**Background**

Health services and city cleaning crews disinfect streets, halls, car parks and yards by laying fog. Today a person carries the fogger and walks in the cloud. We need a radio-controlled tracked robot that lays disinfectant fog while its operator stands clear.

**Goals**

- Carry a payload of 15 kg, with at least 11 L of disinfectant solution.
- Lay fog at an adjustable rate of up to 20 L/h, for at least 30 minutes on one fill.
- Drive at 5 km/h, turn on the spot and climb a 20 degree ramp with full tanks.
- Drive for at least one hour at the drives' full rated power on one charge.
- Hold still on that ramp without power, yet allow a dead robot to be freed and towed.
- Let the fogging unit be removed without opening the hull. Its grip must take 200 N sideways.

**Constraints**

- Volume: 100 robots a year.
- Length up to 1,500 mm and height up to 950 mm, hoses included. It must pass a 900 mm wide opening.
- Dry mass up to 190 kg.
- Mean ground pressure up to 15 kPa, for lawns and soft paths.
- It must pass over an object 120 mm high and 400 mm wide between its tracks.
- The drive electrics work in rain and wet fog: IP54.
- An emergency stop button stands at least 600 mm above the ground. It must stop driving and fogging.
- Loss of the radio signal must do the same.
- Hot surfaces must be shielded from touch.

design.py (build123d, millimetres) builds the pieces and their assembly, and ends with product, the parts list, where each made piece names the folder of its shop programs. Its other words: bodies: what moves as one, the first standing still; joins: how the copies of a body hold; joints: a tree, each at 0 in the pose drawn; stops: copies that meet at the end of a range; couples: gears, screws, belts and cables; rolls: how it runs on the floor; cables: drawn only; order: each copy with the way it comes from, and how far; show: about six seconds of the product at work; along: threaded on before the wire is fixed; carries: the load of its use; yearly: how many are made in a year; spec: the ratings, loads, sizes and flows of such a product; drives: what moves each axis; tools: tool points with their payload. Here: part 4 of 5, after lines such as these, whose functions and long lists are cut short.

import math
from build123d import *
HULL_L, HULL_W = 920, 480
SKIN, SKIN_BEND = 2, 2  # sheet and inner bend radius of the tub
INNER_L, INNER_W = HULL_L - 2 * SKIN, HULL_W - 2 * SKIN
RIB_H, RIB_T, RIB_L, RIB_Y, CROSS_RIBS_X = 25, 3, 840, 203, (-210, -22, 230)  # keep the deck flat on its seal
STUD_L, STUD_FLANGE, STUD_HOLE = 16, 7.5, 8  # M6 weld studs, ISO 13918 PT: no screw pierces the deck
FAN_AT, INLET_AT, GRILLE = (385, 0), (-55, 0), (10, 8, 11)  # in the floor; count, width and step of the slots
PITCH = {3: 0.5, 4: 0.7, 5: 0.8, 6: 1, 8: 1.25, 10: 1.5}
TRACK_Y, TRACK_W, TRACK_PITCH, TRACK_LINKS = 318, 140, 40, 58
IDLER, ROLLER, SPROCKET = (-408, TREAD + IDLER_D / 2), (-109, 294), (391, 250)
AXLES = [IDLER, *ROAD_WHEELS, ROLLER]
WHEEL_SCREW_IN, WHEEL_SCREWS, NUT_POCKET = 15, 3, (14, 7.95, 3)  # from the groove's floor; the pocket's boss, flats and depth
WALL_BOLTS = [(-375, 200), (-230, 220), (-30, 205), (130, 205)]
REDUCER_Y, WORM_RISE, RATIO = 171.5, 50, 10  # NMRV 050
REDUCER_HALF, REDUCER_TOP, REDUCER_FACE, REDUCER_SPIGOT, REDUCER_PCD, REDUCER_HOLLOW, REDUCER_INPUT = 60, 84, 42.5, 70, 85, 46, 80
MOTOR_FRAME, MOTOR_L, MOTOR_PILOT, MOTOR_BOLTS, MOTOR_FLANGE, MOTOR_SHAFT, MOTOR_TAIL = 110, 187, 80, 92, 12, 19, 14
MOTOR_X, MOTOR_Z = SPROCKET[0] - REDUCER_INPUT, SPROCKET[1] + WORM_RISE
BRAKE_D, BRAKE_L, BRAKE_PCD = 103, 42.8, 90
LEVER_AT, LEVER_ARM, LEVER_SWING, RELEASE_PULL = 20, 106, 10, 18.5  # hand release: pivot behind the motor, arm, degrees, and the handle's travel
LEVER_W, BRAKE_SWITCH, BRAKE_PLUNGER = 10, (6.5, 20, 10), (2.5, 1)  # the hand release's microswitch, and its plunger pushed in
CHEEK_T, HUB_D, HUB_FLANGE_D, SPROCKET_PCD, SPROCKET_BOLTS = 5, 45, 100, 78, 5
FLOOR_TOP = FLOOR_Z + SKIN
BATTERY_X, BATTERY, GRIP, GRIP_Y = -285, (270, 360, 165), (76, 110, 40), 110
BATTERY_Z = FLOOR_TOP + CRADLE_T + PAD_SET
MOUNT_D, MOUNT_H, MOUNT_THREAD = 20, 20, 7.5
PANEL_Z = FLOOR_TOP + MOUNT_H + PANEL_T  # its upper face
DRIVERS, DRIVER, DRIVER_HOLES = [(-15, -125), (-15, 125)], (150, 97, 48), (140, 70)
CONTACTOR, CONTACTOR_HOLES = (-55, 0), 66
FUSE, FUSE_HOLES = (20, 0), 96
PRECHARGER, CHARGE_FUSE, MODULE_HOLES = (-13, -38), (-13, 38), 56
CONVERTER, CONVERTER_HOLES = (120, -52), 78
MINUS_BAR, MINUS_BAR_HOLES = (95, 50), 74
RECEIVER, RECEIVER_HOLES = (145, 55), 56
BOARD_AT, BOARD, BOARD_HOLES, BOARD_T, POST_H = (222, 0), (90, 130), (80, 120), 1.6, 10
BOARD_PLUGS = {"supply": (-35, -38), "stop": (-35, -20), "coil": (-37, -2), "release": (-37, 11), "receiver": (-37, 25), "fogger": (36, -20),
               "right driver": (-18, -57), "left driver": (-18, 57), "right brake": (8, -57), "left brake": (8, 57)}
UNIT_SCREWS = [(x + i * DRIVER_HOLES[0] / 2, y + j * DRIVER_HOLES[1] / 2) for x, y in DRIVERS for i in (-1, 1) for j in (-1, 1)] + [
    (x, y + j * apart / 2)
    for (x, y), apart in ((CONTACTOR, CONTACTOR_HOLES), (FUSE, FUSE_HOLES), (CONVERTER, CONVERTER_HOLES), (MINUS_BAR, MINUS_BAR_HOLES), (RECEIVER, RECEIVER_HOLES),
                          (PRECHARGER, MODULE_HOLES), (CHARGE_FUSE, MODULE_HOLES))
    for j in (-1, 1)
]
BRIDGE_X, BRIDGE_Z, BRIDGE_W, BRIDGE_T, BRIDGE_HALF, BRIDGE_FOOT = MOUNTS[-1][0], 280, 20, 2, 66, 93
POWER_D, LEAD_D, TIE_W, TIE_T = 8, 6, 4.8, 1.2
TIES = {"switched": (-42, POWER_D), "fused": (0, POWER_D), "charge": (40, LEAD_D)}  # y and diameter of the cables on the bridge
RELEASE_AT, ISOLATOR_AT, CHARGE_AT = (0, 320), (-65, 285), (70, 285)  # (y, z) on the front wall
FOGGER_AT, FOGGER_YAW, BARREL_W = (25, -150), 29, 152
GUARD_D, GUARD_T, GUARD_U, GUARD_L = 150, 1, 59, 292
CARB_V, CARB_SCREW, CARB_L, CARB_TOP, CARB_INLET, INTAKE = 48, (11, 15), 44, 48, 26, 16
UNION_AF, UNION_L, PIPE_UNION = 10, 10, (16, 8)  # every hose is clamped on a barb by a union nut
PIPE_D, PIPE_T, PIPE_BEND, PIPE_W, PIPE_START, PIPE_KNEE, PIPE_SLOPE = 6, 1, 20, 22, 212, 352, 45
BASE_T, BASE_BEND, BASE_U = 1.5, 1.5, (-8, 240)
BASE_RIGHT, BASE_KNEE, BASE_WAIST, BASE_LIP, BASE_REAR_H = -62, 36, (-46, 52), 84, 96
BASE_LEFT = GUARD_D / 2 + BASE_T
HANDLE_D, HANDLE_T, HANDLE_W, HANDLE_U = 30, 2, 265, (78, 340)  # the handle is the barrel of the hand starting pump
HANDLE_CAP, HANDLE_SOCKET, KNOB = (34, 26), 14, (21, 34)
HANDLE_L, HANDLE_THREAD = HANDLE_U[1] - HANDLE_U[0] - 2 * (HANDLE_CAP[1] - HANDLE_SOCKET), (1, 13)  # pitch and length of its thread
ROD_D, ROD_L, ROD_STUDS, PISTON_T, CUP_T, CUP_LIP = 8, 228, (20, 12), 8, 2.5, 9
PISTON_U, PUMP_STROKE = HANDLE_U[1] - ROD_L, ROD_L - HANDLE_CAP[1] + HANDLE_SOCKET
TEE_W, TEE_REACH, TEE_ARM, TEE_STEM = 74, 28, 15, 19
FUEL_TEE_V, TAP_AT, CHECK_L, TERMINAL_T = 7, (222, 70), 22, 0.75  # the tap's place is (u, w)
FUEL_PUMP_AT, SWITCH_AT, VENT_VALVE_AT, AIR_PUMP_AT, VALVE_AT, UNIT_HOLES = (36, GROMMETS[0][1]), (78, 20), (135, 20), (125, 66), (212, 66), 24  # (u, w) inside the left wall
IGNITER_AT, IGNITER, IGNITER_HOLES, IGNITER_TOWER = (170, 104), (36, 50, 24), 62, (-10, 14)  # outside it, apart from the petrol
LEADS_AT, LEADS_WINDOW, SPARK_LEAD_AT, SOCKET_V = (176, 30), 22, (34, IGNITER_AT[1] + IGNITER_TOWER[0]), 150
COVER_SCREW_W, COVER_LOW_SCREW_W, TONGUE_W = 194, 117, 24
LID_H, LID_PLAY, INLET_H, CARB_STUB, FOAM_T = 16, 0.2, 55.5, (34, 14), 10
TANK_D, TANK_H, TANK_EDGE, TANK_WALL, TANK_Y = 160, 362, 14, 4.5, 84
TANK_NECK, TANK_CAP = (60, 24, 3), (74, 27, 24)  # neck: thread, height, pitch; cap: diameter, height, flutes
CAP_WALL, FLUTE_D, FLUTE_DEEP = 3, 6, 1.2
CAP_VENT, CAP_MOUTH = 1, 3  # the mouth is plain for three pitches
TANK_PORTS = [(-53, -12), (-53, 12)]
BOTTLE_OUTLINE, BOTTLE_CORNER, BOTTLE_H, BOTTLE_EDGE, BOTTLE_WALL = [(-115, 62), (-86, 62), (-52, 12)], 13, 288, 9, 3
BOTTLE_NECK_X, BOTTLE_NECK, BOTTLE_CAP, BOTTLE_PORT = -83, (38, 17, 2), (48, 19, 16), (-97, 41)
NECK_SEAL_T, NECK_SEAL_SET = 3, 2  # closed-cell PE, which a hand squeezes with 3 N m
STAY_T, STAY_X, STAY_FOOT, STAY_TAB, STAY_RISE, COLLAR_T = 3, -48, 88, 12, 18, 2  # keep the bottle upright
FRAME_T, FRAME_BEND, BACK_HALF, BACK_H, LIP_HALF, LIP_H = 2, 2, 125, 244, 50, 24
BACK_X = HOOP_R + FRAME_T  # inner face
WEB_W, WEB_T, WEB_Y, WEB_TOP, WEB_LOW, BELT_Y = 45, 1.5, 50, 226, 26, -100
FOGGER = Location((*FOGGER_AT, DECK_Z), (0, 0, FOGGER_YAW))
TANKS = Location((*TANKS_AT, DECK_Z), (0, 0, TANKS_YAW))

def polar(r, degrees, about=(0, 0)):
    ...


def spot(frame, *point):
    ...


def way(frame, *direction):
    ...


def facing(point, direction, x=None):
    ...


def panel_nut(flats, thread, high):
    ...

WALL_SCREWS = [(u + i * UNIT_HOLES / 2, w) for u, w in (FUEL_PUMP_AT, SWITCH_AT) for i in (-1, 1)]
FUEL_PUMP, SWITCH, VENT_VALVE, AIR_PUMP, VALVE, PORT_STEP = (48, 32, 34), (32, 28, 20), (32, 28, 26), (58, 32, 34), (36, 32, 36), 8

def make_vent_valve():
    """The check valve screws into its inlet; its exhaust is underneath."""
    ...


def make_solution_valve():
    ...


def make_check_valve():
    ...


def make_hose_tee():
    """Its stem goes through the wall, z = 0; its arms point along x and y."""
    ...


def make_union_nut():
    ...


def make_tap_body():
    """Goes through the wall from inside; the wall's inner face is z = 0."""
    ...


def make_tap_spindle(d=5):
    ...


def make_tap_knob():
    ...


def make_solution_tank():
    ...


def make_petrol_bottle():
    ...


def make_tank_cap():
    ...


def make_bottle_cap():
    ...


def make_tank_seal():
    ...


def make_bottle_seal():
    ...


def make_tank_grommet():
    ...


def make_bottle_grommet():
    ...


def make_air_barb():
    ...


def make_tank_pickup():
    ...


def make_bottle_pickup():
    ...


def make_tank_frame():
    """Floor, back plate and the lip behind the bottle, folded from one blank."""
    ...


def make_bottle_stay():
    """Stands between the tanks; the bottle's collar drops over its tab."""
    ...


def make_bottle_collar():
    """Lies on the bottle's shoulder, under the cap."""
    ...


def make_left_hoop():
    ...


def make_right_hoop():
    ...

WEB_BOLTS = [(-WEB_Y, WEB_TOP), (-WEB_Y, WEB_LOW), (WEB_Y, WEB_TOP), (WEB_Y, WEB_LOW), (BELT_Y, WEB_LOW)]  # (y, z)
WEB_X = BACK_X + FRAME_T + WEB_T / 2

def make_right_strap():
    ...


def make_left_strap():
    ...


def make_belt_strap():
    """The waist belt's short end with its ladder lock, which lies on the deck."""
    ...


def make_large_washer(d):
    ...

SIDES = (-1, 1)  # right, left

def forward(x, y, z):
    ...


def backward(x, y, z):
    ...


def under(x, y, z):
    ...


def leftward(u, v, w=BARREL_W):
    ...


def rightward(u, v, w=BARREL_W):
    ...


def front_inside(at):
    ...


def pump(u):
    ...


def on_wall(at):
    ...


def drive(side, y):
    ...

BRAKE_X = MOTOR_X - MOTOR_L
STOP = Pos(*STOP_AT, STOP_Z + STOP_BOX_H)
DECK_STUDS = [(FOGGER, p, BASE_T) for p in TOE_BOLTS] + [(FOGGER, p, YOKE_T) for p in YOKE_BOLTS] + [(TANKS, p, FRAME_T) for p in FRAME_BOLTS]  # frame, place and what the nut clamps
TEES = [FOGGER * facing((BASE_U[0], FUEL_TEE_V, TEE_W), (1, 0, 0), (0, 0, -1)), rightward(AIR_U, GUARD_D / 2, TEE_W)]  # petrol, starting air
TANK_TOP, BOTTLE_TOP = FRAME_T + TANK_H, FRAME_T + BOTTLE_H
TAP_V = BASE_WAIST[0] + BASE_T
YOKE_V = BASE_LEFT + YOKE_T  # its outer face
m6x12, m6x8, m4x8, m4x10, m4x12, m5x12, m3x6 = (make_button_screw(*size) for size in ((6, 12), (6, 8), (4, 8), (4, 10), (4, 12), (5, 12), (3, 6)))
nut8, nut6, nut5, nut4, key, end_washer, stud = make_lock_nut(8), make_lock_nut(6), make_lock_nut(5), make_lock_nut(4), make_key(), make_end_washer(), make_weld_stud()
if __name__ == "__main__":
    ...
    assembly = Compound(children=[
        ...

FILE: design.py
        on_wall(VENT_VALVE_AT) * make_vent_valve(),  # Vent valve-1
        on_wall(VALVE_AT) * make_solution_valve(),  # Solution valve-1
        *[leftward(u, BASE_LEFT, w) * m4x8 for u, w in WALL_SCREWS],  # Wall screw
        on_wall(VENT_VALVE_AT) * Pos(-PORT_STEP, 0, VENT_VALVE[2]) * make_check_valve(),  # Check valve-1
        *[place * make_hose_tee() for place in TEES],  # Hose tee
        *[place * under(0, 0, UNION_L - TEE_STEM - 1) * make_union_nut() for place in TEES],  # Union nut
        rightward(TAP_AT[0], TAP_V, TAP_AT[1]) * make_tap_body(),  # Tap body-1
        rightward(TAP_AT[0], TAP_V, TAP_AT[1]) * make_tap_spindle(),  # Tap spindle-1
        rightward(TAP_AT[0], TAP_V, TAP_AT[1]) * make_tap_knob(),  # Tap knob-1
        *[place * panel_nut(16, 10, 5) for place in (*[tee * under(0, 0, -BASE_T) for tee in TEES], rightward(TAP_AT[0], BASE_WAIST[0], TAP_AT[1]), front_inside(RELEASE_AT))],  # Thin nut
        TANKS * make_tank_frame(),  # Tank frame-1
        TANKS * Pos(0, -TANK_Y, FRAME_T) * make_right_hoop(),  # Right hoop-1
        TANKS * Pos(0, TANK_Y, FRAME_T) * make_left_hoop(),  # Left hoop-1
        TANKS * facing((STAY_X, STAY_T / 2, FRAME_T), (0, -1, 0), (1, 0, 0)) * make_bottle_stay(),  # Bottle stay-1
        *[TANKS * Pos(0, s * TANK_Y, FRAME_T) * make_solution_tank() for s in SIDES],  # Solution tank
        *[TANKS * Pos(0, s * TANK_Y, TANK_TOP + TANK_NECK[1]) * make_tank_seal() for s in SIDES],  # Tank seal
        *[TANKS * Pos(0, s * TANK_Y, TANK_TOP + TANK_NECK[1] + NECK_SEAL_SET) * make_tank_cap() for s in SIDES],  # Tank cap
        *[TANKS * Pos(TANK_PORTS[0][0], s * TANK_Y + TANK_PORTS[0][1], TANK_TOP) * make_tank_pickup() for s in SIDES],  # Tank pickup
        *[TANKS * Pos(TANK_PORTS[1][0], s * TANK_Y + TANK_PORTS[1][1], TANK_TOP) * make_air_barb() for s in SIDES],  # Air barb
        TANKS * Pos(BOTTLE_NECK_X, 0, FRAME_T) * make_petrol_bottle(),  # Petrol bottle-1
        TANKS * Pos(BOTTLE_NECK_X, 0, BOTTLE_TOP) * make_bottle_collar(),  # Bottle collar-1
        *[TANKS * under(x, s * TANK_Y + y, TANK_TOP) * make_tank_grommet() for x, y in TANK_PORTS for s in SIDES],  # Tank grommet
        TANKS * under(*BOTTLE_PORT, BOTTLE_TOP) * make_bottle_grommet(),  # Bottle grommet-1
        TANKS * Pos(BOTTLE_NECK_X, 0, BOTTLE_TOP + BOTTLE_NECK[1]) * make_bottle_seal(),  # Bottle seal-1
        TANKS * Pos(BOTTLE_NECK_X, 0, BOTTLE_TOP + BOTTLE_NECK[1] + NECK_SEAL_SET) * make_bottle_cap(),  # Bottle cap-1
        TANKS * Pos(*BOTTLE_PORT, BOTTLE_TOP) * make_bottle_pickup(),  # Bottle pickup-1
        TANKS * make_right_strap(),  # Right strap-1
        TANKS * make_left_strap(),  # Left strap-1
        TANKS * make_belt_strap(),  # Belt strap-1
        *[TANKS * backward(BACK_X, *p) * m5x12 for p in WEB_BOLTS],  # Webbing screw
        *[TANKS * forward(WEB_X + WEB_T / 2, *p) * make_large_washer(5) for p in WEB_BOLTS],  # Webbing washer
        *[TANKS * forward(WEB_X + WEB_T / 2 + 1, *p) * nut5 for p in WEB_BOLTS],  # Webbing nut
    ])


# ---- Product
STEEL, STAINLESS, ALUMINIUM = "mild steel S235", "stainless steel 304", "aluminium 6061-T6"
BLACK, BLUE, GOLD, ZINC, ANODISED = "#232128 paint", "#2c3fb0 plastic", "brass", "zinc steel", "#1e1d22 anodised"


def made(name, material, finish, **more):
    return name, {"folder": name.lower().replace(" ", "_"), "material": material, "finish": finish, **more}


def bought(name, what, material, finish, grams, *threads, **more):
    return name, {"bought": what, "material": material, "finish": finish, "grams": grams, **({"threads": list(threads)} if threads else {}), **more}


def standard(what, *names, finish=ZINC):
    return [(name, {"bought": what, "finish": finish}) for name in names]


def thread(d, start, end, male=False, pitch=None):
    return {"male": male, "d": d, "pitch": pitch or PITCH[d], "from": list(start), "to": list(end)}


def axial(d, z0, z1, male=False, pitch=None, at=(0, 0)):
    return thread(d, (*at, z0), (*at, z1), male, pitch)


REDUCER = "worm reducer NMRV050, 10:1, hollow shaft 25"
MOTOR = "brushless motor, 110 frame, 48 V 880 W, 1400 rpm, 6 N m, with Hall sensors and a rear shaft"
BRAKE = "spring-applied brake 8 N m, 12 V 25 W, bore 14, 103 x 42.8, with hand release and its 3 A microswitch"
RELEASE = "twist-lock pull handle for two wires, stroke 18.5, panel thread M10x1"
AXIAL_FAN = "axial fan 120 x 120 x 25, 12 V 3.6 W, 135 m3/h"
UNIT = "flanged bearing unit UCF205, shaft 25, bolts 70 apart"
STATION = "emergency stop station 68 x 68, IP65, 40 mm head, twist release, 2 NC, 10 A"
ISOLATOR = "battery isolator 48 V 100 A, with key"
UNIONS = "union nuts for 4 x 6 hose"
TAP = f"quarter-turn metering valve, panel thread M10x1, {UNIONS}"
BACK_HOLES = [axial(4, 0, 9, at=(i * UNIT_HOLES / 2, 0)) for i in SIDES]
BRIGHT = "stainless steel"
CAP_THREADS = [[axial(d, CAP_WALL - cap[1] + CAP_MOUTH * pitch, 0, pitch=pitch)] for (d, _, pitch), cap in ((TANK_NECK, TANK_CAP), (BOTTLE_NECK, BOTTLE_CAP))]

PIECES = dict([
    *[made(n, STEEL, BLACK) for n in ("Tub", "Rear wall", "Front wall", "Long rail", "Cross rail", "Tie rail", "Deck boss", "Cross member", "Member plug", "Inner stop", "Battery cradle", "Battery strap",
                                      "Cable bridge", "Tank frame", "Right hoop", "Left hoop", "Bottle stay", "Bottle collar")],
    *[made(n, "structural steel S355", BLACK) for n in ("Inner plate", "Bumper")],
    *[made(n, STEEL, "gloss black paint") for n in ("Deck", "Long rib", "Cross rib", "Yoke rib", "Stop post", "Stop plate")],
    made("Battery pad", "foam", "black foam"),
    *[made(n, "foam", "white foam") for n in ("Tank seal", "Bottle seal")],
    *[made(n, "aluminium 5052-H32", BLACK) for n in ("Outer plate", "Outer stop")],
    *[made(n, "PA6-GF30", "black plastic") for n in ("Idler half", "Wheel half")],
    made("Sprocket wheel", ALUMINIUM, ANODISED),
    made("Sprocket cheek", "aluminium 5052-H32", ANODISED),
    *[made(n, "steel C45", "blackened steel") for n in ("Drive shaft", "Sprocket hub", "Inner cam", "Outer cam")],
    *[made(n, "steel C45", ZINC) for n in ("Axle", "Idler axle")],
    *[made(n, STEEL, ZINC) for n in ("Inner sleeve", "Outer sleeve", "Idler sleeve", "End washer")],
    made("Drive flange", ALUMINIUM, "aluminium"),
    made("Electronics plate", "aluminium 5052-H32", "aluminium"),
    made("Control board", "FR4", "green"),
    *[made(n, STAINLESS, GOLD) for n in ("Fogger base", "Base rear plate", "Base front plate", "Handle yoke")],
    made("Handle tube", STAINLESS, GOLD, threads=[axial(HANDLE_D, HANDLE_L, HANDLE_L - HANDLE_THREAD[1], True, HANDLE_THREAD[0])]),
    made("Handle cap", "brass C360", "brass"),
    made("Pump guide", "brass C360", "brass", threads=[axial(HANDLE_D, 0, HANDLE_SOCKET, pitch=HANDLE_THREAD[0])]),
    made("Pump rod", "stainless steel 303", BRIGHT, threads=[axial(6, -ROD_STUDS[0], -PISTON_T, True), axial(6, ROD_L + 2, ROD_L + ROD_STUDS[1], True)]),
    made("Pump piston", "acetal (POM)", "white plastic"),
    made("Handle knob", ALUMINIUM, ANODISED, threads=[axial(6, 0, ROD_STUDS[1] + 3)]),
    *[made(n, STAINLESS, BRIGHT) for n in ("Bulkhead", "Intake neck", "Manifold", "Manifold cap", "Plug boss", "Throat", "Chamber head", "Chamber", "Chamber cone", "Resonator", "Centring star",
                                           "Nozzle boss", "Nozzle", "Jacket", "Jacket ring", "Jacket cone", "Outlet tube", "Guard", "Guard shoulder", "Nose guard", "Nose ring", "Muzzle guard", "Muzzle ring", "Solution pipe")],
    made("Carburettor gasket", "rubber FKM", "black rubber"),
    *[made(n, "PA12", BLUE) for n in ("Filter housing", "Filter lid", "Carburettor cover")],
    made("Filter foam", "foam", "dark grey foam"),
    made("Solution tank", "HDPE", "#f1ebe8 plastic", threads=[axial(TANK_NECK[0], TANK_H + 7.5, TANK_H + TANK_NECK[1], True, TANK_NECK[2])]),
    made("Petrol bottle", "HDPE", "#f3dfae plastic", threads=[axial(BOTTLE_NECK[0], BOTTLE_H + 5, BOTTLE_H + BOTTLE_NECK[1], True, BOTTLE_NECK[2])]),
    made("Tank cap", "acetal (POM)", "#f25a2a plastic", threads=CAP_THREADS[0]),
    made("Bottle cap", "acetal (POM)", "black plastic", threads=CAP_THREADS[1]),
    bought("Track", f"rubber track {TRACK_W} x {TRACK_PITCH} x {TRACK_LINKS}, endless, with cords", "rubber", "#38353b rubber", 6200),
    bought("Reducer housing", REDUCER, "aluminium", "#4a6a9c paint", 2200,
           *[axial(8, k * REDUCER_FACE, k * (REDUCER_FACE - 12), at=polar(REDUCER_PCD / 2, a)) for k in SIDES for a in range(45, 360, 90)],
           *[thread(8, *[(x - REDUCER_INPUT, WORM_RISE + i * MOTOR_BOLTS / 2, k * MOTOR_BOLTS / 2) for x in (0, MOTOR_FLANGE)]) for i in SIDES for k in SIDES]),
    bought("Reducer wheel", REDUCER, "phosphor bronze", "bronze", 1100),
    bought("Reducer worm", REDUCER, "steel", "bright steel", 600),
    bought("Motor stator", MOTOR, "steel", "black paint", 7100, *[axial(5, -MOTOR_L, 12 - MOTOR_L, at=polar(BRAKE_PCD / 2, a)) for a in (90, 210, 330)]),
    bought("Motor rotor", MOTOR, "steel", "bright steel", 2500),
    bought("Brake body", BRAKE, STEEL, ZINC, 1356),
    bought("Brake disc", BRAKE, "steel", "dark grey paint", 144),
    bought("Brake lever", BRAKE, "steel", ZINC, 70),
    bought("Brake switch", BRAKE, "PBT-GF30", "black plastic", 2),
    bought("Release body", RELEASE, "steel", ZINC, 20, axial(10, 0, -20, True, 1)),
    bought("Release handle", RELEASE, "steel", "yellow plastic", 35),
    bought("Flange bearing housing", UNIT, "cast iron", "black paint", 640),
    bought("Flange bearing insert", UNIT, "bearing steel 100Cr6 with rubber seals", "bright steel", 105),
    bought("Flange bearing ring", UNIT, "bearing steel 100Cr6", "bright steel", 86),
    bought("Shaft seal", "lip seal DIN 3760 A 25 x 40 x 7, NBR", "rubber NBR", "black rubber", 12),
    bought("Key", "feather key 8 x 7 x 40, DIN 6885 form A", "steel C45", "bright steel", 17),
    bought("Deck gasket", "self-adhesive closed-cell EPDM sponge strip 8 x 8, 2.8 m", "foam", "black foam", 30),
    bought("Deck stud", "weld stud M6 x 16, ISO 13918 PT, steel 4.8, copper plated", STEEL, "copper plated steel", 3, axial(6, 2, STUD_L, True)),
    bought("Base stud", "weld stud M6 x 16, ISO 13918 PT, stainless A2", STAINLESS, BRIGHT, 3, axial(6, 2, STUD_L, True)),
    bought("Vent filter", "fan filter for a 120 fan, grille with mat and foam seal, IP54", "ABS", "black plastic", 45),
    bought("Fan frame", AXIAL_FAN, "PBT-GF30", "black plastic", 102),
    bought("Fan rotor", AXIAL_FAN, "PBT-GF30", "dark grey plastic", 70),
    bought("Battery", "LiFePO4 battery 48 V 45 Ah, 100 A, 150 A peak, with protection board, thermistor and two handles", "ABS", "#2f4f86 plastic", 21000),
    bought("Rubber mount", "rubber buffer mount 20 x 20 M6, two tapped holes", "rubber NR", "black rubber", 17, axial(6, 0, MOUNT_THREAD), axial(6, MOUNT_H, MOUNT_H - MOUNT_THREAD)),
    bought("Motor driver", "brushless motor driver 48 V, 25 A, 60 A peak", "aluminium", "dark grey paint", 700),
    bought("Contactor", "DC contactor 48 V 125 A, coil 12 V 8 W", "PBT-GF30", "black plastic", 380),
    bought("Fuse holder", "fuse holder with 80 A 58 V strip fuse", "PA6-GF30", "black plastic", 90),
    bought("Precharger", "precharge relay 48 V with 47 ohm 25 W resistor, 12 V control: passes the coil's current once the drivers stand at 90%", "PBT-GF30", "black plastic", 60),
    bought("Charge fuse", "two-pole fuse holder with 15 A 58 V blade fuses", "PA6-GF30", "black plastic", 35),
    bought("Converter", "DC converter 48 V to 12 V 15 A, fused", "aluminium", "aluminium", 280),
    bought("Minus bar", "bus bar 150 A, four M5 studs", "PA6-GF30", "black plastic", 90),
    bought("Receiver", "radio receiver 2.4 GHz, 5 V, serial output, fail-safe", "ABS", "black plastic", 20),
    bought("Board post", "brass board pillar M3, 10 high, with a stud of 6", "brass", "brass", 2, axial(3, 0, -6, True), axial(3, POST_H, POST_H - 7)),
    bought("Stop base", STATION, "ABS", "grey plastic", 41),
    bought("Stop lid", STATION, "ABS", "yellow plastic", 40),
    bought("Stop body", STATION, "PA6", "yellow plastic", 14, axial(22, 0, -13, True, 1.5)),
    bought("Stop head", STATION, "PA6", "red plastic", 14),
    bought("Stop contacts", STATION, "PA6", "grey plastic", 30),
    bought("Switch nut", "panel nut M22x1.5", "PA6", "black plastic", 4, axial(22, 0, 5, pitch=1.5)),
    bought("Isolator body", ISOLATOR, "PA6-GF30", "black plastic", 110, axial(22, -SKIN, 20 - SKIN, True, 1.5)),
    bought("Isolator key", ISOLATOR, "PA6", "red plastic", 8),
    bought("Charge socket", "keyed charging socket M20x1, 2 shrouded female contacts, 60 V 10 A", "zinc", "nickel", 19, axial(20, 0, 13, True, 1)),
    bought("Charge nut", "panel nut M20x1", "brass", "nickel", 2.4, axial(20, 0, 2, pitch=1)),
    bought("Charge cap", "sealing cap M20x1 for the charging socket", "PA6", "black plastic", 2, axial(20, 3, 11, pitch=1)),
    *[bought(n, "cable tie 4.8 mm", "PA6", "black plastic", 0.4) for n in ("Power tie", "Lead tie")],
    bought("Aerial", "stub aerial 2.4 GHz with sealed SMA bulkhead", "ABS", "black plastic", 8, axial(6.35, 0, -11, True, 0.706)),
    bought("Aerial nut", "SMA panel nut 1/4-36", "brass", "brass", 0.5, axial(6.35, 0, 2, pitch=0.706)),
    bought("Deck socket", "sealed circular panel socket M16, 8 poles, 5 A, IP67", "brass", "nickel", 22, axial(16, 0, -12, True, 1.5), axial(16, 5, 12, True, 1)),
    bought("Fogger plug", "sealed circular plug M16, right-angled, 8 poles, 5 A, IP67", "PA6", "black plastic", 20, axial(16, 5, 12, pitch=1)),
    bought("Socket nut", "locknut M16x1.5", "brass", "nickel", 6, axial(16, 0, 5, pitch=1.5)),
    bought("Spark plug", "spark plug M14 x 1.25, reach 12.7, gap 1.8", "steel", "nickel", 45, axial(14, 0, -12.7, True, 1.25)),
    bought("Plug cap", "spark plug cap, right-angled", "silicone", "black rubber", 22),
    bought("Carburettor", f"pulse-jet carburettor, bore 16, with diaphragm valve, fuel regulator and {UNIONS}", "aluminium", "aluminium", 210,
           axial(5, -CARB_L, 9 - CARB_L, at=(0, COVER_SCREW_W - BARREL_W)), axial(4, -CARB_INLET - CARB_STUB[0] / 2, 8 - CARB_INLET - CARB_STUB[0] / 2, at=(0, CARB_TOP + CARB_STUB[1] / 2))),
    bought("Igniter", "potted spark igniter 12 V 12 W, 15 kV, with earth lead", "PBT-GF30", "black plastic", 90),
    bought("Earth terminal", "crimp ring terminal M4, 0.5-1.5 mm2", "copper", "tin", 0.6),
    bought("Air pump", f"brushless diaphragm air pump 12 V 9 W, 12 L/min, {UNIONS}", "PA6", "grey plastic", 130, *BACK_HOLES),
    bought("Pressure switch", f"pressure switch 0.03 bar, damped, 12 V 2 A, open at rest, {UNIONS}", "PA6", "black plastic", 30, *BACK_HOLES),
    bought("Fuel pump", f"self-priming solenoid petrol pump 12 V 6 W, 0.1 bar, 10 L/h, FKM seals, shut at rest, {UNIONS}", "aluminium", "aluminium", 150, *BACK_HOLES),
    bought("Vent valve", f"solenoid valve 3/2, 12 V 3 W, FKM seals, vents its outlet at rest, {UNIONS}", "PA6", "black plastic", 70, *BACK_HOLES, axial(5, VENT_VALVE[2], VENT_VALVE[2] - 7, at=(-PORT_STEP, 0))),
    bought("Solution valve", f"solenoid valve 2/2, 12 V 6 W, FKM seals, shut at rest, {UNIONS}", "PA6", "black plastic", 140, *BACK_HOLES),
    bought("Check valve", f"check valve M5, from hose to thread, opens at 0.02 bar, {UNIONS}", "brass", "brass", 12, axial(5, 0, -5, True)),
    bought("Pump valve", f"check valve M5, from thread to hose, opens at 0.02 bar, {UNIONS}", "brass", "brass", 12, axial(5, 0, -5, True)),
    bought("Pump cup", "pump cup for a 26 bore, NBR", "rubber NBR", "black rubber", 2),
    bought("Hose tee", f"bulkhead tee M10x1, {UNIONS}", "brass", "brass", 42, axial(10, 0, 4 - TEE_STEM, True, 1)),
    bought("Union nut", "union nut M10x1 for 4 x 6 hose", "brass", "brass", 5, axial(10, 0, 7, pitch=1)),
    bought("Pipe union", "straight union, cutting ring for 6 mm pipe to union nut for 4 x 6 hose", STAINLESS, BRIGHT, 16),
    bought("Tap body", TAP, "brass", "brass", 45, axial(10, 0, 8, True, 1)),
    bought("Tap spindle", TAP, "brass", "brass", 5),
    bought("Tap knob", "push-on knob 16 mm for a 5 mm D shaft", "ABS", "black plastic", 3),
    bought("Sealing ring", "flat sealing ring DIN 7603 10 x 14 x 1, copper, for M10", "copper", "copper", 0.7),
    bought("Banjo eye", "banjo eye DIN 7642, 10 mm, for 6 mm pipe", STAINLESS, "stainless steel", 16),
    bought("Banjo bolt", "banjo bolt DIN 7643 M10x1", STAINLESS, "stainless steel", 17, axial(10, -10, -20, True, 1)),
    bought("Hose grommet", "open grommet, bore 8, groove 12 x 1.5", "rubber", "black rubber", 1.2),
    bought("Deck grommet", "open grommet, bore 13, groove 20 x 3", "rubber", "black rubber", 2.5),
    bought("Pipe grommet", "open grommet, bore 6, groove 10 x 1.5", "rubber", "black rubber", 0.7),
    bought("Air barb", "push-in tank fitting, stem 8, with union nut for 4 x 6 hose", STAINLESS, BRIGHT, 8),
    bought("Tank pickup", "push-in tank fitting, stem 8, with union nut, dip tube and 0.4 mm sieve", STAINLESS, BRIGHT, 70),
    bought("Bottle pickup", "push-in tank fitting, stem 8, with union nut, dip tube and fuel filter", STAINLESS, BRIGHT, 58),
    bought("Tank grommet", "tank grommet, bore 7, groove 13 x 4.5, FKM", "rubber FKM", "black rubber", 2),
    bought("Bottle grommet", "tank grommet, bore 7, groove 13 x 3, FKM", "rubber FKM", "black rubber", 1.8),
    *[bought(n, "shoulder strap, 45 mm webbing", "fabric", "black fabric", 35) for n in ("Right strap", "Left strap")],
    bought("Belt strap", "belt tail, 25 mm webbing with ladder lock", "fabric", "black fabric", 10),
    bought("Webbing washer", "large or penny washer ISO7093 M5, 15 x 1, zinc steel", "steel", ZINC, 1.2),
    bought("Cup washer", "large or penny washer ISO7093 M6, 18 x 1.6, zinc steel", "steel", ZINC, 2.8),
    bought("Idler washer", "large or penny washer ISO7093 M8, 24 x 2, blackened steel", "steel", "blackened steel", 6.2),
    bought("Inner washer", "large or penny washer ISO7093 M10, 30 x 2.5, blackened steel", "steel", "blackened steel", 12.2),
    *standard("BEARING 6202", "Bearing outer ring", "Bearing inner ring", finish="bright steel"),  # 2RS, C3
    # Every screw that has no lock nut goes into metal with medium threadlocker, on the engine with the high-temperature grade.
    *standard("ISO4762 M8x16", "Deck bolt", finish="blackened steel"),
    *standard("ISO4762 M8x20", "Outer bolt", "Wall bolt", "End bolt"),
    *standard("ISO4762 M8x25", "Motor bolt", "Flange screw"),
    *standard("ISO4762 M10x20", "Inner bolt", "Bumper bolt"),
    *standard("ISO4762 M8x55", "Sprocket bolt"),
    *standard("ISO4762 M10x16", "Member bolt"),
    *standard("ISO4762 M10x40", "Bearing bolt"),
    *standard("ISO4762 M5x50", "Brake screw"),
    *standard("ISO4762 M5x16", "Wheel screw"),
    *standard("ISO4762 M4x45", "Fan screw"),
    *standard("ISO4762 M4x20", "Inlet screw"),
    *standard("ISO4762 M4x50", "Carburettor screw", finish=BRIGHT),
    *standard("ISO7380 M6x14", "Bridge screw"),
    *standard("ISO7380 M6x12", "Strap screw", "Plate screw"),
    *standard("ISO7380 M6x8", "Mount screw"),
    *standard("ISO7380 M5x35", "Cover screw", finish=BRIGHT),
    *standard("ISO7380 M5x12", "Webbing screw"),
    *standard("ISO7380 M4x16", "Earth screw", finish=BRIGHT),
    *standard("ISO7380 M4x12", "Yoke screw", finish=BRIGHT),
    *standard("ISO7380 M4x10", "Filter screw", finish=BRIGHT),
    *standard("ISO7380 M4x8", "Unit screw", "Guard screw", "Muzzle screw", "Wall screw", "Igniter screw", "Stop screw", finish=BRIGHT),
    *standard("ISO7380 M3x6", "Board screw"),
    *standard("TAPPING 3.9x13", "Chin screw"),
    *standard("TAPPING 2.9x9.5", "Lid screw", finish=BRIGHT),
    *standard("ISO7089 M8", "Outer washer"),
    *standard("ISO7089 M6", "Stud washer"),
    *standard("ISO7089 M10", "Bearing washer"),
    *standard("ISO7040 M8", "Wall nut"),
    *standard("ISO7040 M6", "Strap nut", "Stud nut", "Cup nut"),
    *standard("ISO7040 M5", "Webbing nut", "Wheel nut"),
    *standard("ISO10511 M4", "Vent nut"),
    *standard("ISO4032 M4", "Guard nut", finish=BRIGHT),
    *standard("ISO4035 M10x1", "Thin nut", finish="brass"),
])


def each(name, *numbers):
    return [f"{name}-{n}" for n in numbers]


def first(name, count):
    return each(name, *range(1, count + 1))


def of_side(name, side, count=1):
    """The copies on one side: 0 is the right, 1 the left."""
    return each(name, *range(side * count + 1, (side + 1) * count + 1))


def put(copies, direction, travel, **more):
    return {"put": [copies] if isinstance(copies, str) else list(copies), "from": list(direction), "travel": travel, **more}


def lay(copies, *path):
    return {"put": [copies] if isinstance(copies, str) else list(copies), "path": [list(p) for p in path]}


def begin(*copies):
    return {"put": list(copies)}


def group(name, *steps):
    return {"group": name, "steps": list(steps)}


def times(direction, k):
    return tuple(k * c for c in direction)


ABOVE, BELOW, AHEAD, BEHIND = (0, 0, 1), (0, 0, -1), (1, 0, 0), (-1, 0, 0)
MUZZLE, BREECH, PORT, STARBOARD = (way(FOGGER, *d) for d in (AHEAD, BEHIND, (0, 1, 0), (0, -1, 0)))
BACK_SIDE, TANK_SIDE = way(TANKS, *AHEAD), way(TANKS, *BEHIND)
HANDS = ("right", "left")
WHEEL_NAMES = ("idler", "wheel 1", "wheel 2", "wheel 3", "wheel 4", "top roller")
BODIES, JOINTS, COUPLES, DRIVES, JOINS, GEAR_STEPS, DRIVE_STEPS, TRACK_STEPS = {"frame": ["Tub-1"]}, [], [], [], [], [], [], []

for k, s in enumerate(SIDES):
    hand, out, back_in, n = HANDS[k], (0, s, 0), (0, -s, 0), k + 1
    sprocket, rotor, lever = f"{hand} sprocket", f"{hand} rotor", f"{hand} brake lever"
    wheels = [*of_side("Idler half", k, 2), *of_side("Wheel half", k, 10)]
    BODIES[sprocket] = [f"{p}-{n}" for p in ("Drive shaft", "Reducer wheel", "Flange bearing ring", "Sprocket hub", "Sprocket wheel")] + [
        c for p, count in (("Key", 2), ("End washer", 2), ("End bolt", 2), ("Sprocket cheek", 2), ("Sprocket bolt", SPROCKET_BOLTS)) for c in of_side(p, k, count)]
    BODIES[rotor] = [f"{p}-{n}" for p in ("Motor rotor", "Reducer worm", "Brake disc")]
    BODIES[lever] = [f"Brake lever-{n}"]
    JOINTS += [{"name": sprocket, "type": "hinge", "on": "frame", "moves": sprocket, "at": [SPROCKET[0], s * TRACK_Y, SPROCKET[1]], "axis": [0, 1, 0]},
               {"name": rotor, "type": "hinge", "on": "frame", "moves": rotor, "at": [MOTOR_X, s * REDUCER_Y, MOTOR_Z], "axis": [1, 0, 0]},
               {"name": lever, "type": "hinge", "on": "frame", "moves": lever, "at": [BRAKE_X - LEVER_AT, s * REDUCER_Y, MOTOR_Z], "axis": [0, 0, s], "range": [0, LEVER_SWING]}]
    COUPLES += [{"follows": rotor, "drive": sprocket, "ratio": RATIO, "between": [f"Reducer worm-{n}", f"Reducer wheel-{n}"], "unit": True},
                {"follows": lever, "drive": "brake release", "ratio": LEVER_SWING / RELEASE_PULL, "cable": True}]
    DRIVES.append({"joint": sprocket, "by": [f"Motor stator-{n}", f"Motor rotor-{n}"], "rated": 52, "peak": 150, "speed": 840, "brake": True})  # 6 and 18 N m x 10, less the worm's loss
    JOINS += [[f"Inner stop-{n}", f"Inner plate-{n}", "weld"], [f"Outer stop-{n}", f"Outer plate-{n}", "weld"], [f"Shaft seal-{n}", f"Drive flange-{n}", "press"]]
    GEAR_STEPS += [
        group(f"{hand} plate", begin(f"Inner plate-{n}"), put(f"Inner stop-{n}", back_in, 30), put([f"Idler axle-{n}", *of_side("Axle", k, 5)], out, 20), put(f"Inner cam-{n}", back_in, 20),
              put(of_side("Inner washer", k, 6)[:5], back_in, 20), put(of_side("Inner bolt", k, 6)[:5], back_in, 40)),
        put(f"@{hand} plate", out, 40), put(of_side("Member bolt", k, 2), out, 30), put(of_side("Wall bolt", k, len(WALL_BOLTS)), out, 30),
        *[lay(copies, times(back_in, 50), (40, 0, 0), (0, 0, 250)) for copies in (of_side("Wall nut", k, len(WALL_BOLTS)), f"Inner washer-{6 * n}", f"Inner bolt-{6 * n}")]]
    DRIVE_STEPS += [
        group(f"{hand} drive",
              begin(f"Reducer housing-{n}", f"Reducer wheel-{n}", f"Reducer worm-{n}"), put([f"Motor stator-{n}", f"Motor rotor-{n}"], BEHIND, 50), put(of_side("Motor bolt", k, 4), BEHIND, 200),
              put([f"Brake {p}-{n}" for p in ("body", "disc", "lever", "switch")], BEHIND, 30), put(of_side("Brake screw", k, 3), BEHIND, 60),
              put(f"Drive flange-{n}", out, 20), put(of_side("Flange screw", k, 4), out, 45), put(f"Shaft seal-{n}", out, 15)),
        lay(f"@{hand} drive", (0, -38 * s, 0), (-26, 0, 0), (0, 0, 260)),
        put([f"Flange bearing {p}-{n}" for p in ("housing", "insert", "ring")], out, 30), put(of_side("Bearing washer", k, 4), out, 30), put(of_side("Bearing bolt", k, 4), out, 50),
        put(f"Drive shaft-{n}", out, 170), put(f"Key-{2 * k + 1}", back_in, 50), put(f"End washer-{2 * k + 1}", back_in, 20), put(f"End bolt-{2 * k + 1}", back_in, 30),
        put(f"Key-{2 * k + 2}", way(drive(s, 0), *AHEAD), 20), put(f"Sprocket hub-{n}", out, 70), put(f"End washer-{2 * k + 2}", out, 20), put(f"End bolt-{2 * k + 2}", out, 30),
        put(f"Sprocket cheek-{2 * k + 1}", out, 70), put(f"Sprocket wheel-{n}", out, 70)]
    inner_steps, outer_steps = [], []
    for i, (name, at) in enumerate(zip(WHEEL_NAMES, AXLES)):
        body, m, (inner, outer) = f"{hand} {name}", 6 * k + i, wheels[2 * i:2 * i + 2]
        near, far = ([f"Bearing outer ring-{b}", f"Bearing inner ring-{b}"] for b in (2 * m + 1, 2 * m + 2))
        screws, nuts = of_side("Wheel screw", m, WHEEL_SCREWS), of_side("Wheel nut", m, WHEEL_SCREWS)
        BODIES[body] = [inner, outer, near[0], far[0], *screws, *nuts]
        JOINTS.append({"name": body, "type": "hinge", "on": "frame", "moves": body, "at": [at[0], s * TRACK_Y, at[1]], "axis": [0, 1, 0]})
        COUPLES.append({"follows": body, "drive": sprocket, "between": [inner, f"Sprocket wheel-{n}"], "belt": f"Track-{n}"})
        JOINS += [[near[0], inner, "press"], [far[0], outer, "press"], *[[nut, inner, "press"] for nut in nuts]]
        inner_steps += [group(f"{body}, inner", begin(inner), put(near, back_in, 45), put(nuts, back_in, 55)), put(f"@{body}, inner", out, 130)]
        outer_steps += [group(f"{body}, outer", begin(outer), put(far, out, 45)), put(f"@{body}, outer", out, 80), put(screws, out, 70)]
    TRACK_STEPS += [  # the endless track slides on while the outer halves of wheels and sprocket are off
        *inner_steps, put(of_side("Inner sleeve", k, 6), out, 90), put(f"Track-{n}", out, 160), put(f"Sprocket cheek-{2 * k + 2}", out, 70), put(of_side("Sprocket bolt", k, SPROCKET_BOLTS), out, 100), *outer_steps,
        put([f"Idler sleeve-{n}", *of_side("Outer sleeve", k, 5)], out, 50), put(f"Outer cam-{n}", out, 20),
        group(f"{hand} cover", begin(f"Outer plate-{n}"), put(f"Outer stop-{n}", back_in, 30)), put(f"@{hand} cover", out, 30),
        put([f"Idler washer-{n}", *of_side("Outer washer", k, 5)], out, 10), put(of_side("Outer bolt", k, 6), out, 30)]

PLUNGER = ["Pump rod-1", "Pump piston-1", "Pump cup-1", "Cup washer-1", "Cup nut-1"]
BODIES.update({"stop head": ["Stop head-1"], "isolator key": ["Isolator key-1"], "tap knob": ["Tap spindle-1", "Tap knob-1"], "release handle": ["Release handle-1"], "fan rotor": ["Fan rotor-1"],
               "plunger": [*PLUNGER, "Handle knob-1"]})
JOINTS += [
    {"name": "stop button", "type": "slide", "on": "frame", "moves": "stop head", "at": list(STOP.position), "axis": [0, 0, -1], "range": [0, 5]},  # it latches, and a twist frees it
    {"name": "isolator", "type": "hinge", "on": "frame", "moves": "isolator key", "at": [HULL_L / 2, *ISOLATOR_AT], "axis": [1, 0, 0], "range": [0, 90]},
    {"name": "tap", "type": "hinge", "on": "frame", "moves": "tap knob", "at": list(spot(FOGGER, TAP_AT[0], TAP_V, TAP_AT[1])), "axis": list(STARBOARD), "range": [0, 90]},
    {"name": "brake release", "type": "slide", "on": "frame", "moves": "release handle", "at": [HULL_L / 2, *RELEASE_AT], "axis": [1, 0, 0], "range": [0, RELEASE_PULL], "holds_by": ["Release body-1", "Release handle-1"]},
    {"name": "fan", "type": "hinge", "on": "frame", "moves": "fan rotor", "at": [*FAN_AT, FLOOR_TOP], "axis": [0, 0, 1]},
    {"name": "hand pump", "type": "slide", "on": "frame", "moves": "plunger", "at": list(pump(HANDLE_U[1]).position), "axis": list(MUZZLE), "range": [0, PUMP_STROKE], "holds_by": ["Pump cup-1", "Handle tube-1"]},
]
STOPS = [{"joint": "hand pump", "at": at, "between": [c, "Pump guide-1"]} for at, c in ((0, "Handle knob-1"), (PUMP_STROKE, "Pump piston-1"))]


def joined(how, *pairs):
    return [[*(c if c[-1].isdigit() else f"{c}-1" for c in pair), how] for pair in pairs]


PORT_FITTINGS, PORT_GROMMETS = [*first("Tank pickup", 2), *first("Air barb", 2), "Bottle pickup-1"], [*first("Tank grommet", 4), "Bottle grommet-1"]
TIE_NAMES = [*first("Power tie", 2), "Lead tie-1"]
JOINS += [
    # MIG on the hull and the tank frame, TIG on the fogger, a stud gun for the studs
    *joined("weld", *[(c, "Tub") for c in ("Rear wall", "Front wall", "Battery cradle", *first("Long rail", 2), *first("Cross member", 2))],
            *[(a, b) for a in (*first("Cross rail", 2), "Tie rail") for b in first("Long rail", 2)], ("Cross rail-1", "Rear wall"), ("Cross rail-2", "Front wall"),
            *[(f"Deck boss-{i + 1}", f"Long rail-{i // 2 + 1}") for i in range(4)], *[(f"Member plug-{i + 1}", f"Cross member-{i % 2 + 1}") for i in range(4)],
            *[(c, "Deck") for c in (*first("Long rib", 2), *first("Cross rib", len(CROSS_RIBS_X)), *first("Yoke rib", 2), *first("Deck stud", len(DECK_STUDS)), "Stop post")], ("Stop plate", "Stop post"),
            ("Right hoop", "Tank frame"), ("Left hoop", "Tank frame"), ("Bottle stay", "Tank frame"),
            *[(c, "Fogger base") for c in ("Base rear plate", "Base front plate", "Handle yoke", *first("Base stud", 2))], ("Handle tube", "Handle yoke"), ("Guard nut", "Guard"),
            *[(c, "Bulkhead") for c in first("Intake neck", 2)], *[(c, "Manifold") for c in (*first("Intake neck", 2), *first("Manifold cap", 2), "Plug boss", "Throat")],
            ("Throat", "Chamber head"), ("Chamber", "Chamber head"), ("Chamber cone", "Chamber"),
            *[(c, "Resonator") for c in ("Chamber cone", "Nozzle boss", *first("Centring star", 2))], *[(c, "Jacket") for c in ("Jacket cone", *first("Jacket ring", 2))],
            ("Outlet tube", "Jacket cone"), ("Guard", "Guard shoulder"), ("Nose guard", "Guard shoulder"), ("Nose ring", "Nose guard"), ("Nose ring", "Outlet tube"),
            ("Guard nut-2", "Nose guard"), ("Muzzle ring", "Muzzle guard")),
    *joined("solder", ("Solution pipe", "Banjo eye")),  # silver-brazed with a torch
    *joined("crimp", ("Pipe union", "Solution pipe")),  # by its cutting ring
    *joined("tie", *[(c, "Cable bridge") for c in TIE_NAMES]),
    *joined("press", *zip(PORT_FITTINGS, PORT_GROMMETS), *zip(PORT_GROMMETS, [*first("Solution tank", 2) * 2, "Petrol bottle"]), ("Plug cap", "Spark plug"), ("Tap knob", "Tap spindle")),
    *joined("glue", ("Handle cap", "Handle tube"), ("Battery pad", "Battery cradle"), *[("Deck gasket", c) for c in (*first("Long rail", 2), *first("Cross rail", 2))]),
    *joined("rests", *[(c, "Tank frame") for c in ("Petrol bottle", *first("Solution tank", 2))], ("Bottle collar", "Petrol bottle")),
]


def nutted(*studs):
    return put(each("Stud washer", *studs), ABOVE, 25), put(each("Stud nut", *studs), ABOVE, 25)


ORDER = [
    begin("Tub-1"), put("Battery cradle-1", ABOVE, 230), put(first("Cross member", 2), BELOW, 30), *[put(of_side("Member plug", k, 2), (0, s, 0), 30) for k, s in enumerate(SIDES)],
    group("rails", begin("Long rail-1"), put(first("Cross rail", 2), (0, 1, 0), 30), put("Long rail-2", (0, 1, 0), 30), put("Tie rail-1", BELOW, 30), put(first("Deck boss", 4), ABOVE, 30)),
    put("@rails", ABOVE, 60), put("Rear wall-1", BEHIND, 30), put("Front wall-1", AHEAD, 30),
    *GEAR_STEPS, put("Bumper-1", AHEAD, 40), *[put(f"Bumper bolt-{k + 1}", (0, s, 0), 30) for k, s in enumerate(SIDES)],
    put(first("Vent filter", 2), BELOW, 20), lay(["Fan frame-1", "Fan rotor-1"], (-30, 0, 0), (0, 0, 230)), put([*first("Fan screw", 4), *first("Inlet screw", 4)], BELOW, 60),
    *[lay(of_side("Vent nut", k, 4), (0, 0, 30), (aside, 0, 0), (0, 0, 200)) for k, aside in enumerate((-30, 25))],
    put(["Release body-1", "Release handle-1"], AHEAD, 60), put("Thin nut-4", BEHIND, 60),
    lay(["Isolator body-1", "Isolator key-1"], (-85, 0, 0), (0, 0, 150)), put("Switch nut-2", AHEAD, 50), lay("Charge socket-1", (-60, 0, 0), (0, 0, 150)), put("Charge nut-1", AHEAD, 20), put("Charge cap-1", AHEAD, 20),
    put(first("Rubber mount", 4), ABOVE, 230), put(first("Mount screw", 4), BELOW, 20),
    group("electronics", begin("Electronics plate-1"),
          put([*first("Motor driver", 2), "Contactor-1", "Precharger-1", "Fuse holder-1", "Charge fuse-1", "Converter-1", "Minus bar-1", "Receiver-1", *first("Board post", 4)], ABOVE, 30),
          put(first("Unit screw", len(UNIT_SCREWS)), ABOVE, 90), put("Control board-1", ABOVE, 30), put(first("Board screw", 4), ABOVE, 20)),
    put("@electronics", ABOVE, 220), put("Cable bridge-1", ABOVE, 220), put([*first("Plate screw", 2), *first("Bridge screw", 2)], ABOVE, 220),
    *DRIVE_STEPS, *TRACK_STEPS,  # a drive goes in and comes out with the electrics in place
    put("Battery pad-1", ABOVE, 230), lay("Battery-1", (0, 0, 25), (-5, 0, 0), (0, 0, 200)), put(first("Battery strap", 2), ABOVE, 230), put(first("Strap screw", 4), ABOVE, 230), put(first("Strap nut", 4), BELOW, 25),
    {"put": TIE_NAMES, "in_place": "tied"},
    group("deck", begin("Deck-1"), put(first("Long rib", 2), BELOW, 30), put(first("Cross rib", len(CROSS_RIBS_X)), BELOW, 30), put(first("Yoke rib", 2), BELOW, 30), put([*first("Deck stud", len(DECK_STUDS)), "Stop post-1"], ABOVE, 30),
          put("Stop plate-1", ABOVE, 20), put(["Deck socket-1", "Aerial-1"], ABOVE, 20), put(["Socket nut-1", "Aerial nut-1", "Deck grommet-1"], BELOW, 20), put("Stop base-1", ABOVE, 20), put(first("Stop screw", 2), ABOVE, 40),  # the stop's box is bedded in sealant
          group("stop", begin("Stop lid-1"), put(["Stop body-1", "Stop head-1"], ABOVE, 30), put("Switch nut-1", BELOW, 40), put("Stop contacts-1", BELOW, 30)), put("@stop", ABOVE, 40)),
    put("Deck gasket-1", ABOVE, 20), put("@deck", ABOVE, 40), put(first("Deck bolt", 4), ABOVE, 30),
    group("base", begin("Fogger base-1"), put(first("Base stud", 2), ABOVE, 200), put("Base rear plate-1", BREECH, 30), put("Base front plate-1", MUZZLE, 140),
          put("Handle yoke-1", PORT, 20), put("Handle tube-1", ABOVE, 30), put("Handle cap-1", BREECH, 30), put("Pump valve-1", BELOW, 15),
          group("plunger", begin(PLUNGER[0]), *[put(c, BREECH, 30) for c in PLUNGER[1:]]), put("@plunger", MUZZLE, 260), put("Pump guide-1", MUZZLE, 50), put("Handle knob-1", MUZZLE, 20),
          put(first("Hose grommet", 3), BREECH, 20), put(["Hose grommet-4", "Pipe grommet-2"], PORT, 20), put("Pipe grommet-1", MUZZLE, 20),
          put("Hose tee-1", MUZZLE, 30), put("Hose tee-2", STARBOARD, 30), *[put(f"{p}-{n}", side, 25) for n, side in ((1, BREECH), (2, PORT)) for p in ("Thin nut", "Union nut")],
          put(["Tap body-1", "Tap spindle-1"], PORT, 30), put("Thin nut-3", STARBOARD, 30), put("Tap knob-1", STARBOARD, 20),
          group("vent", begin("Vent valve-1"), put("Check valve-1", STARBOARD, 15)), lay("Fuel pump-1", (0, 0, 5), times(MUZZLE, 70), times(STARBOARD, 18), (0, 0, 300)),
          *[lay(copies, times(STARBOARD, 18), times(MUZZLE, ahead), (0, 0, 300)) for copies, ahead in (("Pressure switch-1", 20), ("@vent", 1), (["Air pump-1", "Solution valve-1"], 1))],
          put([*first("Wall screw", len(WALL_SCREWS)), *first("Yoke screw", 6)], PORT, 20), put("Igniter-1", PORT, 20), put(first("Igniter screw", 2), PORT, 40)),
    put("@base", ABOVE, 300), *nutted(1, 2, 3, 4), put("Fogger plug-1", ABOVE, 20),  # with these four nuts and the plug, the whole fogger comes off from outside
    group("pipe", begin("Solution pipe-1"), put("Banjo eye-1", MUZZLE, 20)), put("@pipe", MUZZLE, 250), lay("Pipe union-1", times(BREECH, 15), times(STARBOARD, 45), (0, 0, 300)),

    group("engine", begin("Bulkhead-1"), put(first("Intake neck", 2), MUZZLE, 30),
          group("manifold", begin("Manifold-1"), put("Manifold cap-1", STARBOARD, 20), put("Manifold cap-2", PORT, 20), put("Plug boss-1", BREECH, 20), put("Throat-1", MUZZLE, 20)), put("@manifold", MUZZLE, 30),
          put("Chamber head-1", MUZZLE, 30), put("Chamber-1", MUZZLE, 30), put("Chamber cone-1", MUZZLE, 30),
          put("Resonator-1", MUZZLE, 30), put("Centring star-1", MUZZLE, 400), put("Centring star-2", MUZZLE, 130), put("Nozzle boss-1", PORT, 20),
          group("jacket", begin("Jacket-1"), put("Jacket ring-1", BREECH, 50), put("Jacket ring-2", MUZZLE, 50), put("Jacket cone-1", MUZZLE, 30), put("Outlet tube-1", MUZZLE, 30),
                group("guard", begin("Guard-1"), lay("Guard nut-1", times(STARBOARD, 10), times(MUZZLE, 40)), put("Guard shoulder-1", MUZZLE, 30), put("Nose guard-1", MUZZLE, 30), lay("Guard nut-2", times(PORT, 10), times(MUZZLE, 40)), put("Nose ring-1", MUZZLE, 30)), put("@guard", MUZZLE, 850)),
          put("@jacket", MUZZLE, 770), put("Guard screw-1", ABOVE, 20), put("Guard screw-2", STARBOARD, 20), put("Sealing ring-1", PORT, 20), put("Nozzle-1", PORT, 30)),
    lay("@engine", (0, 0, 48), times(STARBOARD, 18), (0, 0, 300)), *nutted(9, 10), put(["Yoke screw-7", "Earth terminal-1"], PORT, 20), put("Earth screw-1", PORT, 20),
    put("Spark plug-1", BREECH, 90), put("Plug cap-1", BREECH, 60),
    put("Sealing ring-2", ABOVE, 60), put("Sealing ring-3", PORT, 10), put("Banjo bolt-1", PORT, 30),
    group("muzzle", begin("Muzzle guard-1"), put("Muzzle ring-1", MUZZLE, 20)), put("@muzzle", MUZZLE, 200), put("Muzzle screw-1", STARBOARD, 20),
    put(first("Carburettor gasket", 2), BREECH, 70), put(first("Carburettor", 2), BREECH, 70), put(first("Carburettor screw", 4), BREECH, 70),
    put(first("Filter housing", 2), ABOVE, 90), put(first("Filter screw", 2), BREECH, 30), put(first("Filter foam", 2), ABOVE, 30), put(first("Filter lid", 2), ABOVE, 30), put(first("Lid screw", 4), ABOVE, 20),
    put("Carburettor cover-1", BREECH, 50), put([*first("Cover screw", 2), "Chin screw-1"], BREECH, 45),
    group("tank frame", begin("Tank frame-1"), put(["Right hoop-1", "Left hoop-1", "Bottle stay-1"], ABOVE, 260), put(["Right strap-1", "Left strap-1", "Belt strap-1"], BACK_SIDE, 30),
          put(first("Webbing screw", 5), TANK_SIDE, 25), put(first("Webbing washer", 5), BACK_SIDE, 15), put(first("Webbing nut", 5), BACK_SIDE, 15)),
    put("@tank frame", ABOVE, 300), *nutted(5, 6, 7, 8),
    put([*first("Solution tank", 2), "Petrol bottle-1"], ABOVE, 400), put("Bottle collar-1", ABOVE, 120), put(PORT_GROMMETS, ABOVE, 120), put(PORT_FITTINGS, ABOVE, 400),
    put([*first("Tank seal", 2), "Bottle seal-1"], ABOVE, 120), put([*first("Tank cap", 2), "Bottle cap-1"], ABOVE, 130),
]


def cable(d, finish, *corners, r=None):
    """A cable through corners, each rounded with r, or as widely as its legs allow."""
    points = [Vector(c) for c in corners]
    legs = [b - a for a, b in zip(points, points[1:])]
    reach = [0, *[(r or 3.6 * d) * math.tan(math.radians(a.get_angle(b)) / 2) for a, b in zip(legs, legs[1:])], 0]
    fits = [min(1, leg.length / (a + b or 1)) for leg, a, b in zip(legs, reach, reach[1:])]
    reach = [t * min(fits[max(k - 1, 0):k + 1]) for k, t in enumerate(reach)]
    stations = []
    for k, leg in enumerate(legs):
        along = leg.normalized()
        start, end = points[k] + along * reach[k], points[k + 1] - along * reach[k + 1]
        stations += [(p, along) for p in ([start, end] if (end - start).length > 3 else [end if k == len(legs) - 1 else start])]
    return {"d": d, "finish": finish, "through": [["frame", [round(c, 1) for c in p], [round(c, 3) for c in along]] for p, along in stations]}


def on(frame, *points):
    return [spot(frame, *p) for p in points]


def above(end, z):
    """From an upright stud or plug up to z."""
    return end, (*end[:2], z)


def bridged(name):
    """Forward over the cable bridge."""
    y, d = TIES[name]
    return [(BRIDGE_X + dx, y, BRIDGE_Z + d / 2) for dx in (-36, 36)]


def plug(name, dy=0, high=4):
    """A point inside one of the board's sockets."""
    return BOARD_AT[0] + BOARD_PLUGS[name][0], BOARD_AT[1] + BOARD_PLUGS[name][1] + dy, PANEL_Z + POST_H + BOARD_T + high


RED, DARK, GREY, CLEAR_HOSE = "red rubber", "black rubber", "grey rubber", "#eadde6 plastic"
BATTERY_PLUG, PLUG_Z = BATTERY_X + BATTERY[0] / 2 + 15, BATTERY_Z + BATTERY[2] - 45
FUSE_IN, FUSE_OUT = ((FUSE[0], y, PANEL_Z + 30) for y in (-30, 30))
CONTACT_IN, CONTACT_OUT = ((CONTACTOR[0], y, PANEL_Z + 76) for y in (-14, 14))
MINUS = [(MINUS_BAR[0], MINUS_BAR[1] + y, PANEL_Z + 26) for y in (-22.5, -7.5, 7.5, 22.5)]
SUPPLY_X, OUTPUT_X, TERMINAL_Z = DRIVERS[0][0] - 73, DRIVERS[0][0] + 73, PANEL_Z + 26
ISOLATOR_X, SOCKET_X, SOCKET_Z = INNER_L / 2 - 50, MOTOR_X - MOTOR_L + 32, MOTOR_Z + 63
CONVERTER_X, CONVERTER_Z, RECEIVER_X = (CONVERTER[0] - 37, CONVERTER[0] + 37), PANEL_Z + 19, RECEIVER[0] + 14
BARB_TOP, CARB_BARB_W = TANK_TOP + 19, BARREL_W - 36
SLEEVE = [(9, 0, 411), (66, 0, 375), (66, 0, 125), (138, 50, 60), (135, 135, 22), (70, 202, 13), (-32, 200, 13), (-80, 148, 36), (-112, 98, 34), (-146, 30, 13), (-144, -40, 13),
          (-70, -172, 13), (-12, -192, 13), (34, -182, 22), (120, -150, 85)]  # in the tanks' frame
WALL_V = GUARD_D / 2
FOGGER_LEADS = [  # the way on from the grommet in the left wall, round which they stand evenly
    (64, [(205, 64, 31), (205, 64, VALVE_AT[1] - VALVE[1] / 2)]),  # solution valve
    (64, [(176, 64, AIR_PUMP_AT[1]), (AIR_PUMP_AT[0] + AIR_PUMP[0] / 2, 64, AIR_PUMP_AT[1])]),  # air pump, on the igniter's pins
    (64, [(156, 64, 44), (FUEL_PUMP_AT[0] + FUEL_PUMP[0] / 2, 64, 44)]),  # fuel pump
    (58, [(152, 58, 44), (SWITCH_AT[0], 58, 44), (SWITCH_AT[0], 58, SWITCH_AT[1] + SWITCH[1] / 2)]),  # pressure switch
    (62, [(172, 62, 12), (VENT_VALVE_AT[0] + VENT_VALVE[0] / 2, 62, 12)])]  # vent valve, on the fuel pump's pins
SLACK_X, SLACK_Z = -70, 348  # the deck's leads loop back so far, for it to be lifted 300 and unplugged
LOOP_U, PLUG_END_V, SOCKET = VALVE_AT[0] - 28 - (VALVE_AT[1] - PIPE_W) / 2, SOCKET_V - 18, spot(FOGGER, LEADS_AT[0], SOCKET_V, -12)
TEE_U, TEE_V, STEM = BASE_U[0] + TEE_REACH, WALL_V - TEE_REACH, TEE_STEM + 1
SWITCH_V, SPARK_V = WALL_V - SWITCH[2] - UNION_L, YOKE_V + IGNITER_TOWER[1]
MODULE_Z, FUSED_Z = PANEL_Z + 24, PANEL_Z + 30
BRAKE_SWITCH_X, BRAKE_SWITCH_Y = BRAKE_X - LEVER_AT - (LEVER_W + BRAKE_SWITCH[2]) / 2 - BRAKE_PLUNGER[1], REDUCER_Y - (BRAKE_D + BRAKE_SWITCH[0]) / 2


def tube_in(*corners, finish=CLEAR_HOSE):
    """A 4 x 6 polyurethane hose within the fogger."""
    return cable(6, finish, *on(FOGGER, *corners))


def release_wire(side, hand):
    ends = [(BRAKE_X - LEVER_AT + 5, side * (REDUCER_Y - LEVER_ARM), MOTOR_Z), (HULL_L / 2 - 30 - RELEASE_PULL, RELEASE_AT[0] + 2 * side, RELEASE_AT[1])]
    wire = cable(1.5, "bright steel", *ends)
    wire["through"][0][0], wire["through"][1][0] = f"{hand} brake lever", "release handle"
    return wire


def hose(from_tank, shift, to_fogger):
    """A 4 x 6 polyurethane hose that runs through the sleeve."""
    return cable(6, CLEAR_HOSE, *on(TANKS, *from_tank, *[Vector(p) + Vector(shift) for p in SLEEVE[1:]]), *on(FOGGER, *to_fogger), r=66)


# Rails
#   48 V, 40 A rated and 110 A peak: battery > 80 A fuse > isolator > contactor > both drivers, back over the minus bar; 16 mm2, 10 mm2 to each driver.
#   48 V, 1.1 A for half a second: the precharger, across the contactor's studs, fills the drivers' capacitors before it lets the coil pull in.
#   48 V, 10 A: charge socket > 15 A fuses > the battery's own charge plug, behind its protection board.
#   12 V, 15 A: converter, fed after the isolator by 6 mm2 > the fan (0.3 A) and the control board, which makes 5 V, 0.3 A for its controller and the receiver.
#   12 V branches, each behind a slow fuse on the board: fogger 4 A, each brake 3 A, the contactor's coil 2 A.
# Loads and inputs
#   Each motor (20 A, 55 A peak): its driver, by three sleeved 4 mm2 cores; its Hall sensors by a 5-core cable. Each driver takes speed, direction and enable from the board.
#   Each brake (2.1 A), and the precharger with the contactor's coil (0.7 A): a MOSFET of the board, by a twin cable.
#   Igniter with air pump (1.75 A), fuel pump with vent valve (0.75 A), solution valve (0.5 A): a MOSFET each, by the 8-core cable to the deck's socket, and twin cables from its plug.
#   Spark plug: the igniter, by the high-tension lead; the spark returns through the engine's bulkhead and the earth lead.
#   Stop button: one contact lies in the coil's supply, the other in that of brakes and fogger, so it drops the drives, sets the brakes, cuts petrol and solution, and vents the tanks.
#   Brake switches: both lie in the coil's supply, each by a twin cable, so the drives have no power while a brake is released by hand.
#   Pressure switch: in series with the solution valve, which so shuts when the engine dies.
CABLES = [
    cable(POWER_D, RED, (BATTERY_PLUG, -9, PLUG_Z), (-105, -9, PLUG_Z), (-60, -45, PLUG_Z), *above(FUSE_IN, PLUG_Z)[::-1]),
    cable(POWER_D, DARK, (BATTERY_PLUG, 9, PLUG_Z), (-105, 9, PLUG_Z), (-60, 45, PLUG_Z), *above(MINUS[0], PLUG_Z)[::-1]),
    cable(POWER_D, RED, *above(FUSE_OUT, 284), (150, 0, 284), bridged("fused")[1], (372, ISOLATOR_AT[0] + 11, ISOLATOR_AT[1]), (ISOLATOR_X, ISOLATOR_AT[0] + 11, ISOLATOR_AT[1])),
    cable(POWER_D, RED, (ISOLATOR_X, ISOLATOR_AT[0] - 11, ISOLATOR_AT[1]), (360, ISOLATOR_AT[0] - 11, ISOLATOR_AT[1]), *bridged("switched")[::-1], (190, -30, 288), (110, -14, 325), *above(CONTACT_IN, 325)[::-1]),
    *[cable(6, RED, *above(CONTACT_OUT, z), (-115, s * 107, z), (-115, s * 107, TERMINAL_Z), (SUPPLY_X, s * 107, TERMINAL_Z)) for s, z in zip(SIDES, (335, 320))],
    cable(6, DARK, *above(MINUS[1], 272), (40, -70, 280), (-115, -125, 280), (-115, -125, TERMINAL_Z), (SUPPLY_X, -125, TERMINAL_Z)),
    cable(6, DARK, *above(MINUS[2], 280), (-115, 125, 280), (-115, 125, TERMINAL_Z), (SUPPLY_X, 125, TERMINAL_Z)),
    cable(LEAD_D, DARK, (INNER_L / 2 - 13.5, *CHARGE_AT), (380, *CHARGE_AT), bridged("charge")[1], *above((CHARGE_FUSE[0] + 6, TIES["charge"][0], FUSED_Z), BRIDGE_Z + LEAD_D / 2)[::-1]),
    cable(LEAD_D, DARK, *above((CHARGE_FUSE[0] - 6, CHARGE_FUSE[1] + 14, FUSED_Z), 292), (-80, 54, 292), (-112, 50, PLUG_Z), (BATTERY_PLUG - 5, 50, PLUG_Z)),
    cable(4, RED, *above(CONTACT_IN, 300), (62, -60, 300), (62, -60, CONVERTER_Z), (CONVERTER_X[0], -60, CONVERTER_Z)),
    cable(4, DARK, *above(MINUS[3], 252), (66, -40, 252), (66, -40, CONVERTER_Z), (CONVERTER_X[0], -40, CONVERTER_Z)),
    *[cable(2.6, finish, (CONVERTER_X[1], -72 + dy, CONVERTER_Z), (171, -72 + dy, CONVERTER_Z), (171, -72 + dy, 258 - dy), *above(plug("supply", dy, 11), 258 - dy)[::-1]) for finish, dy in ((DARK, -2.5), (RED, 2.5))],
    cable(4, GREY, *above(plug("coil"), 256), (PRECHARGER[0] + 8, -2, 256), *above((PRECHARGER[0] + 8, -30, MODULE_Z), 256)[::-1]),
    cable(4, GREY, *above((PRECHARGER[0] - 4, -24, MODULE_Z), 246), (PRECHARGER[0] - 4, 4, 246), (CONTACTOR[0] + 22.5, 4, 246)),
    *[cable(2.6, RED, *above((PRECHARGER[0] - 6, y, MODULE_Z), stud[2] - 3), (CONTACTOR[0] + 22, stud[1], stud[2] - 3), (CONTACTOR[0] + 3, stud[1], stud[2] - 3)) for y, stud in ((-50, CONTACT_IN), (-36, CONTACT_OUT))],
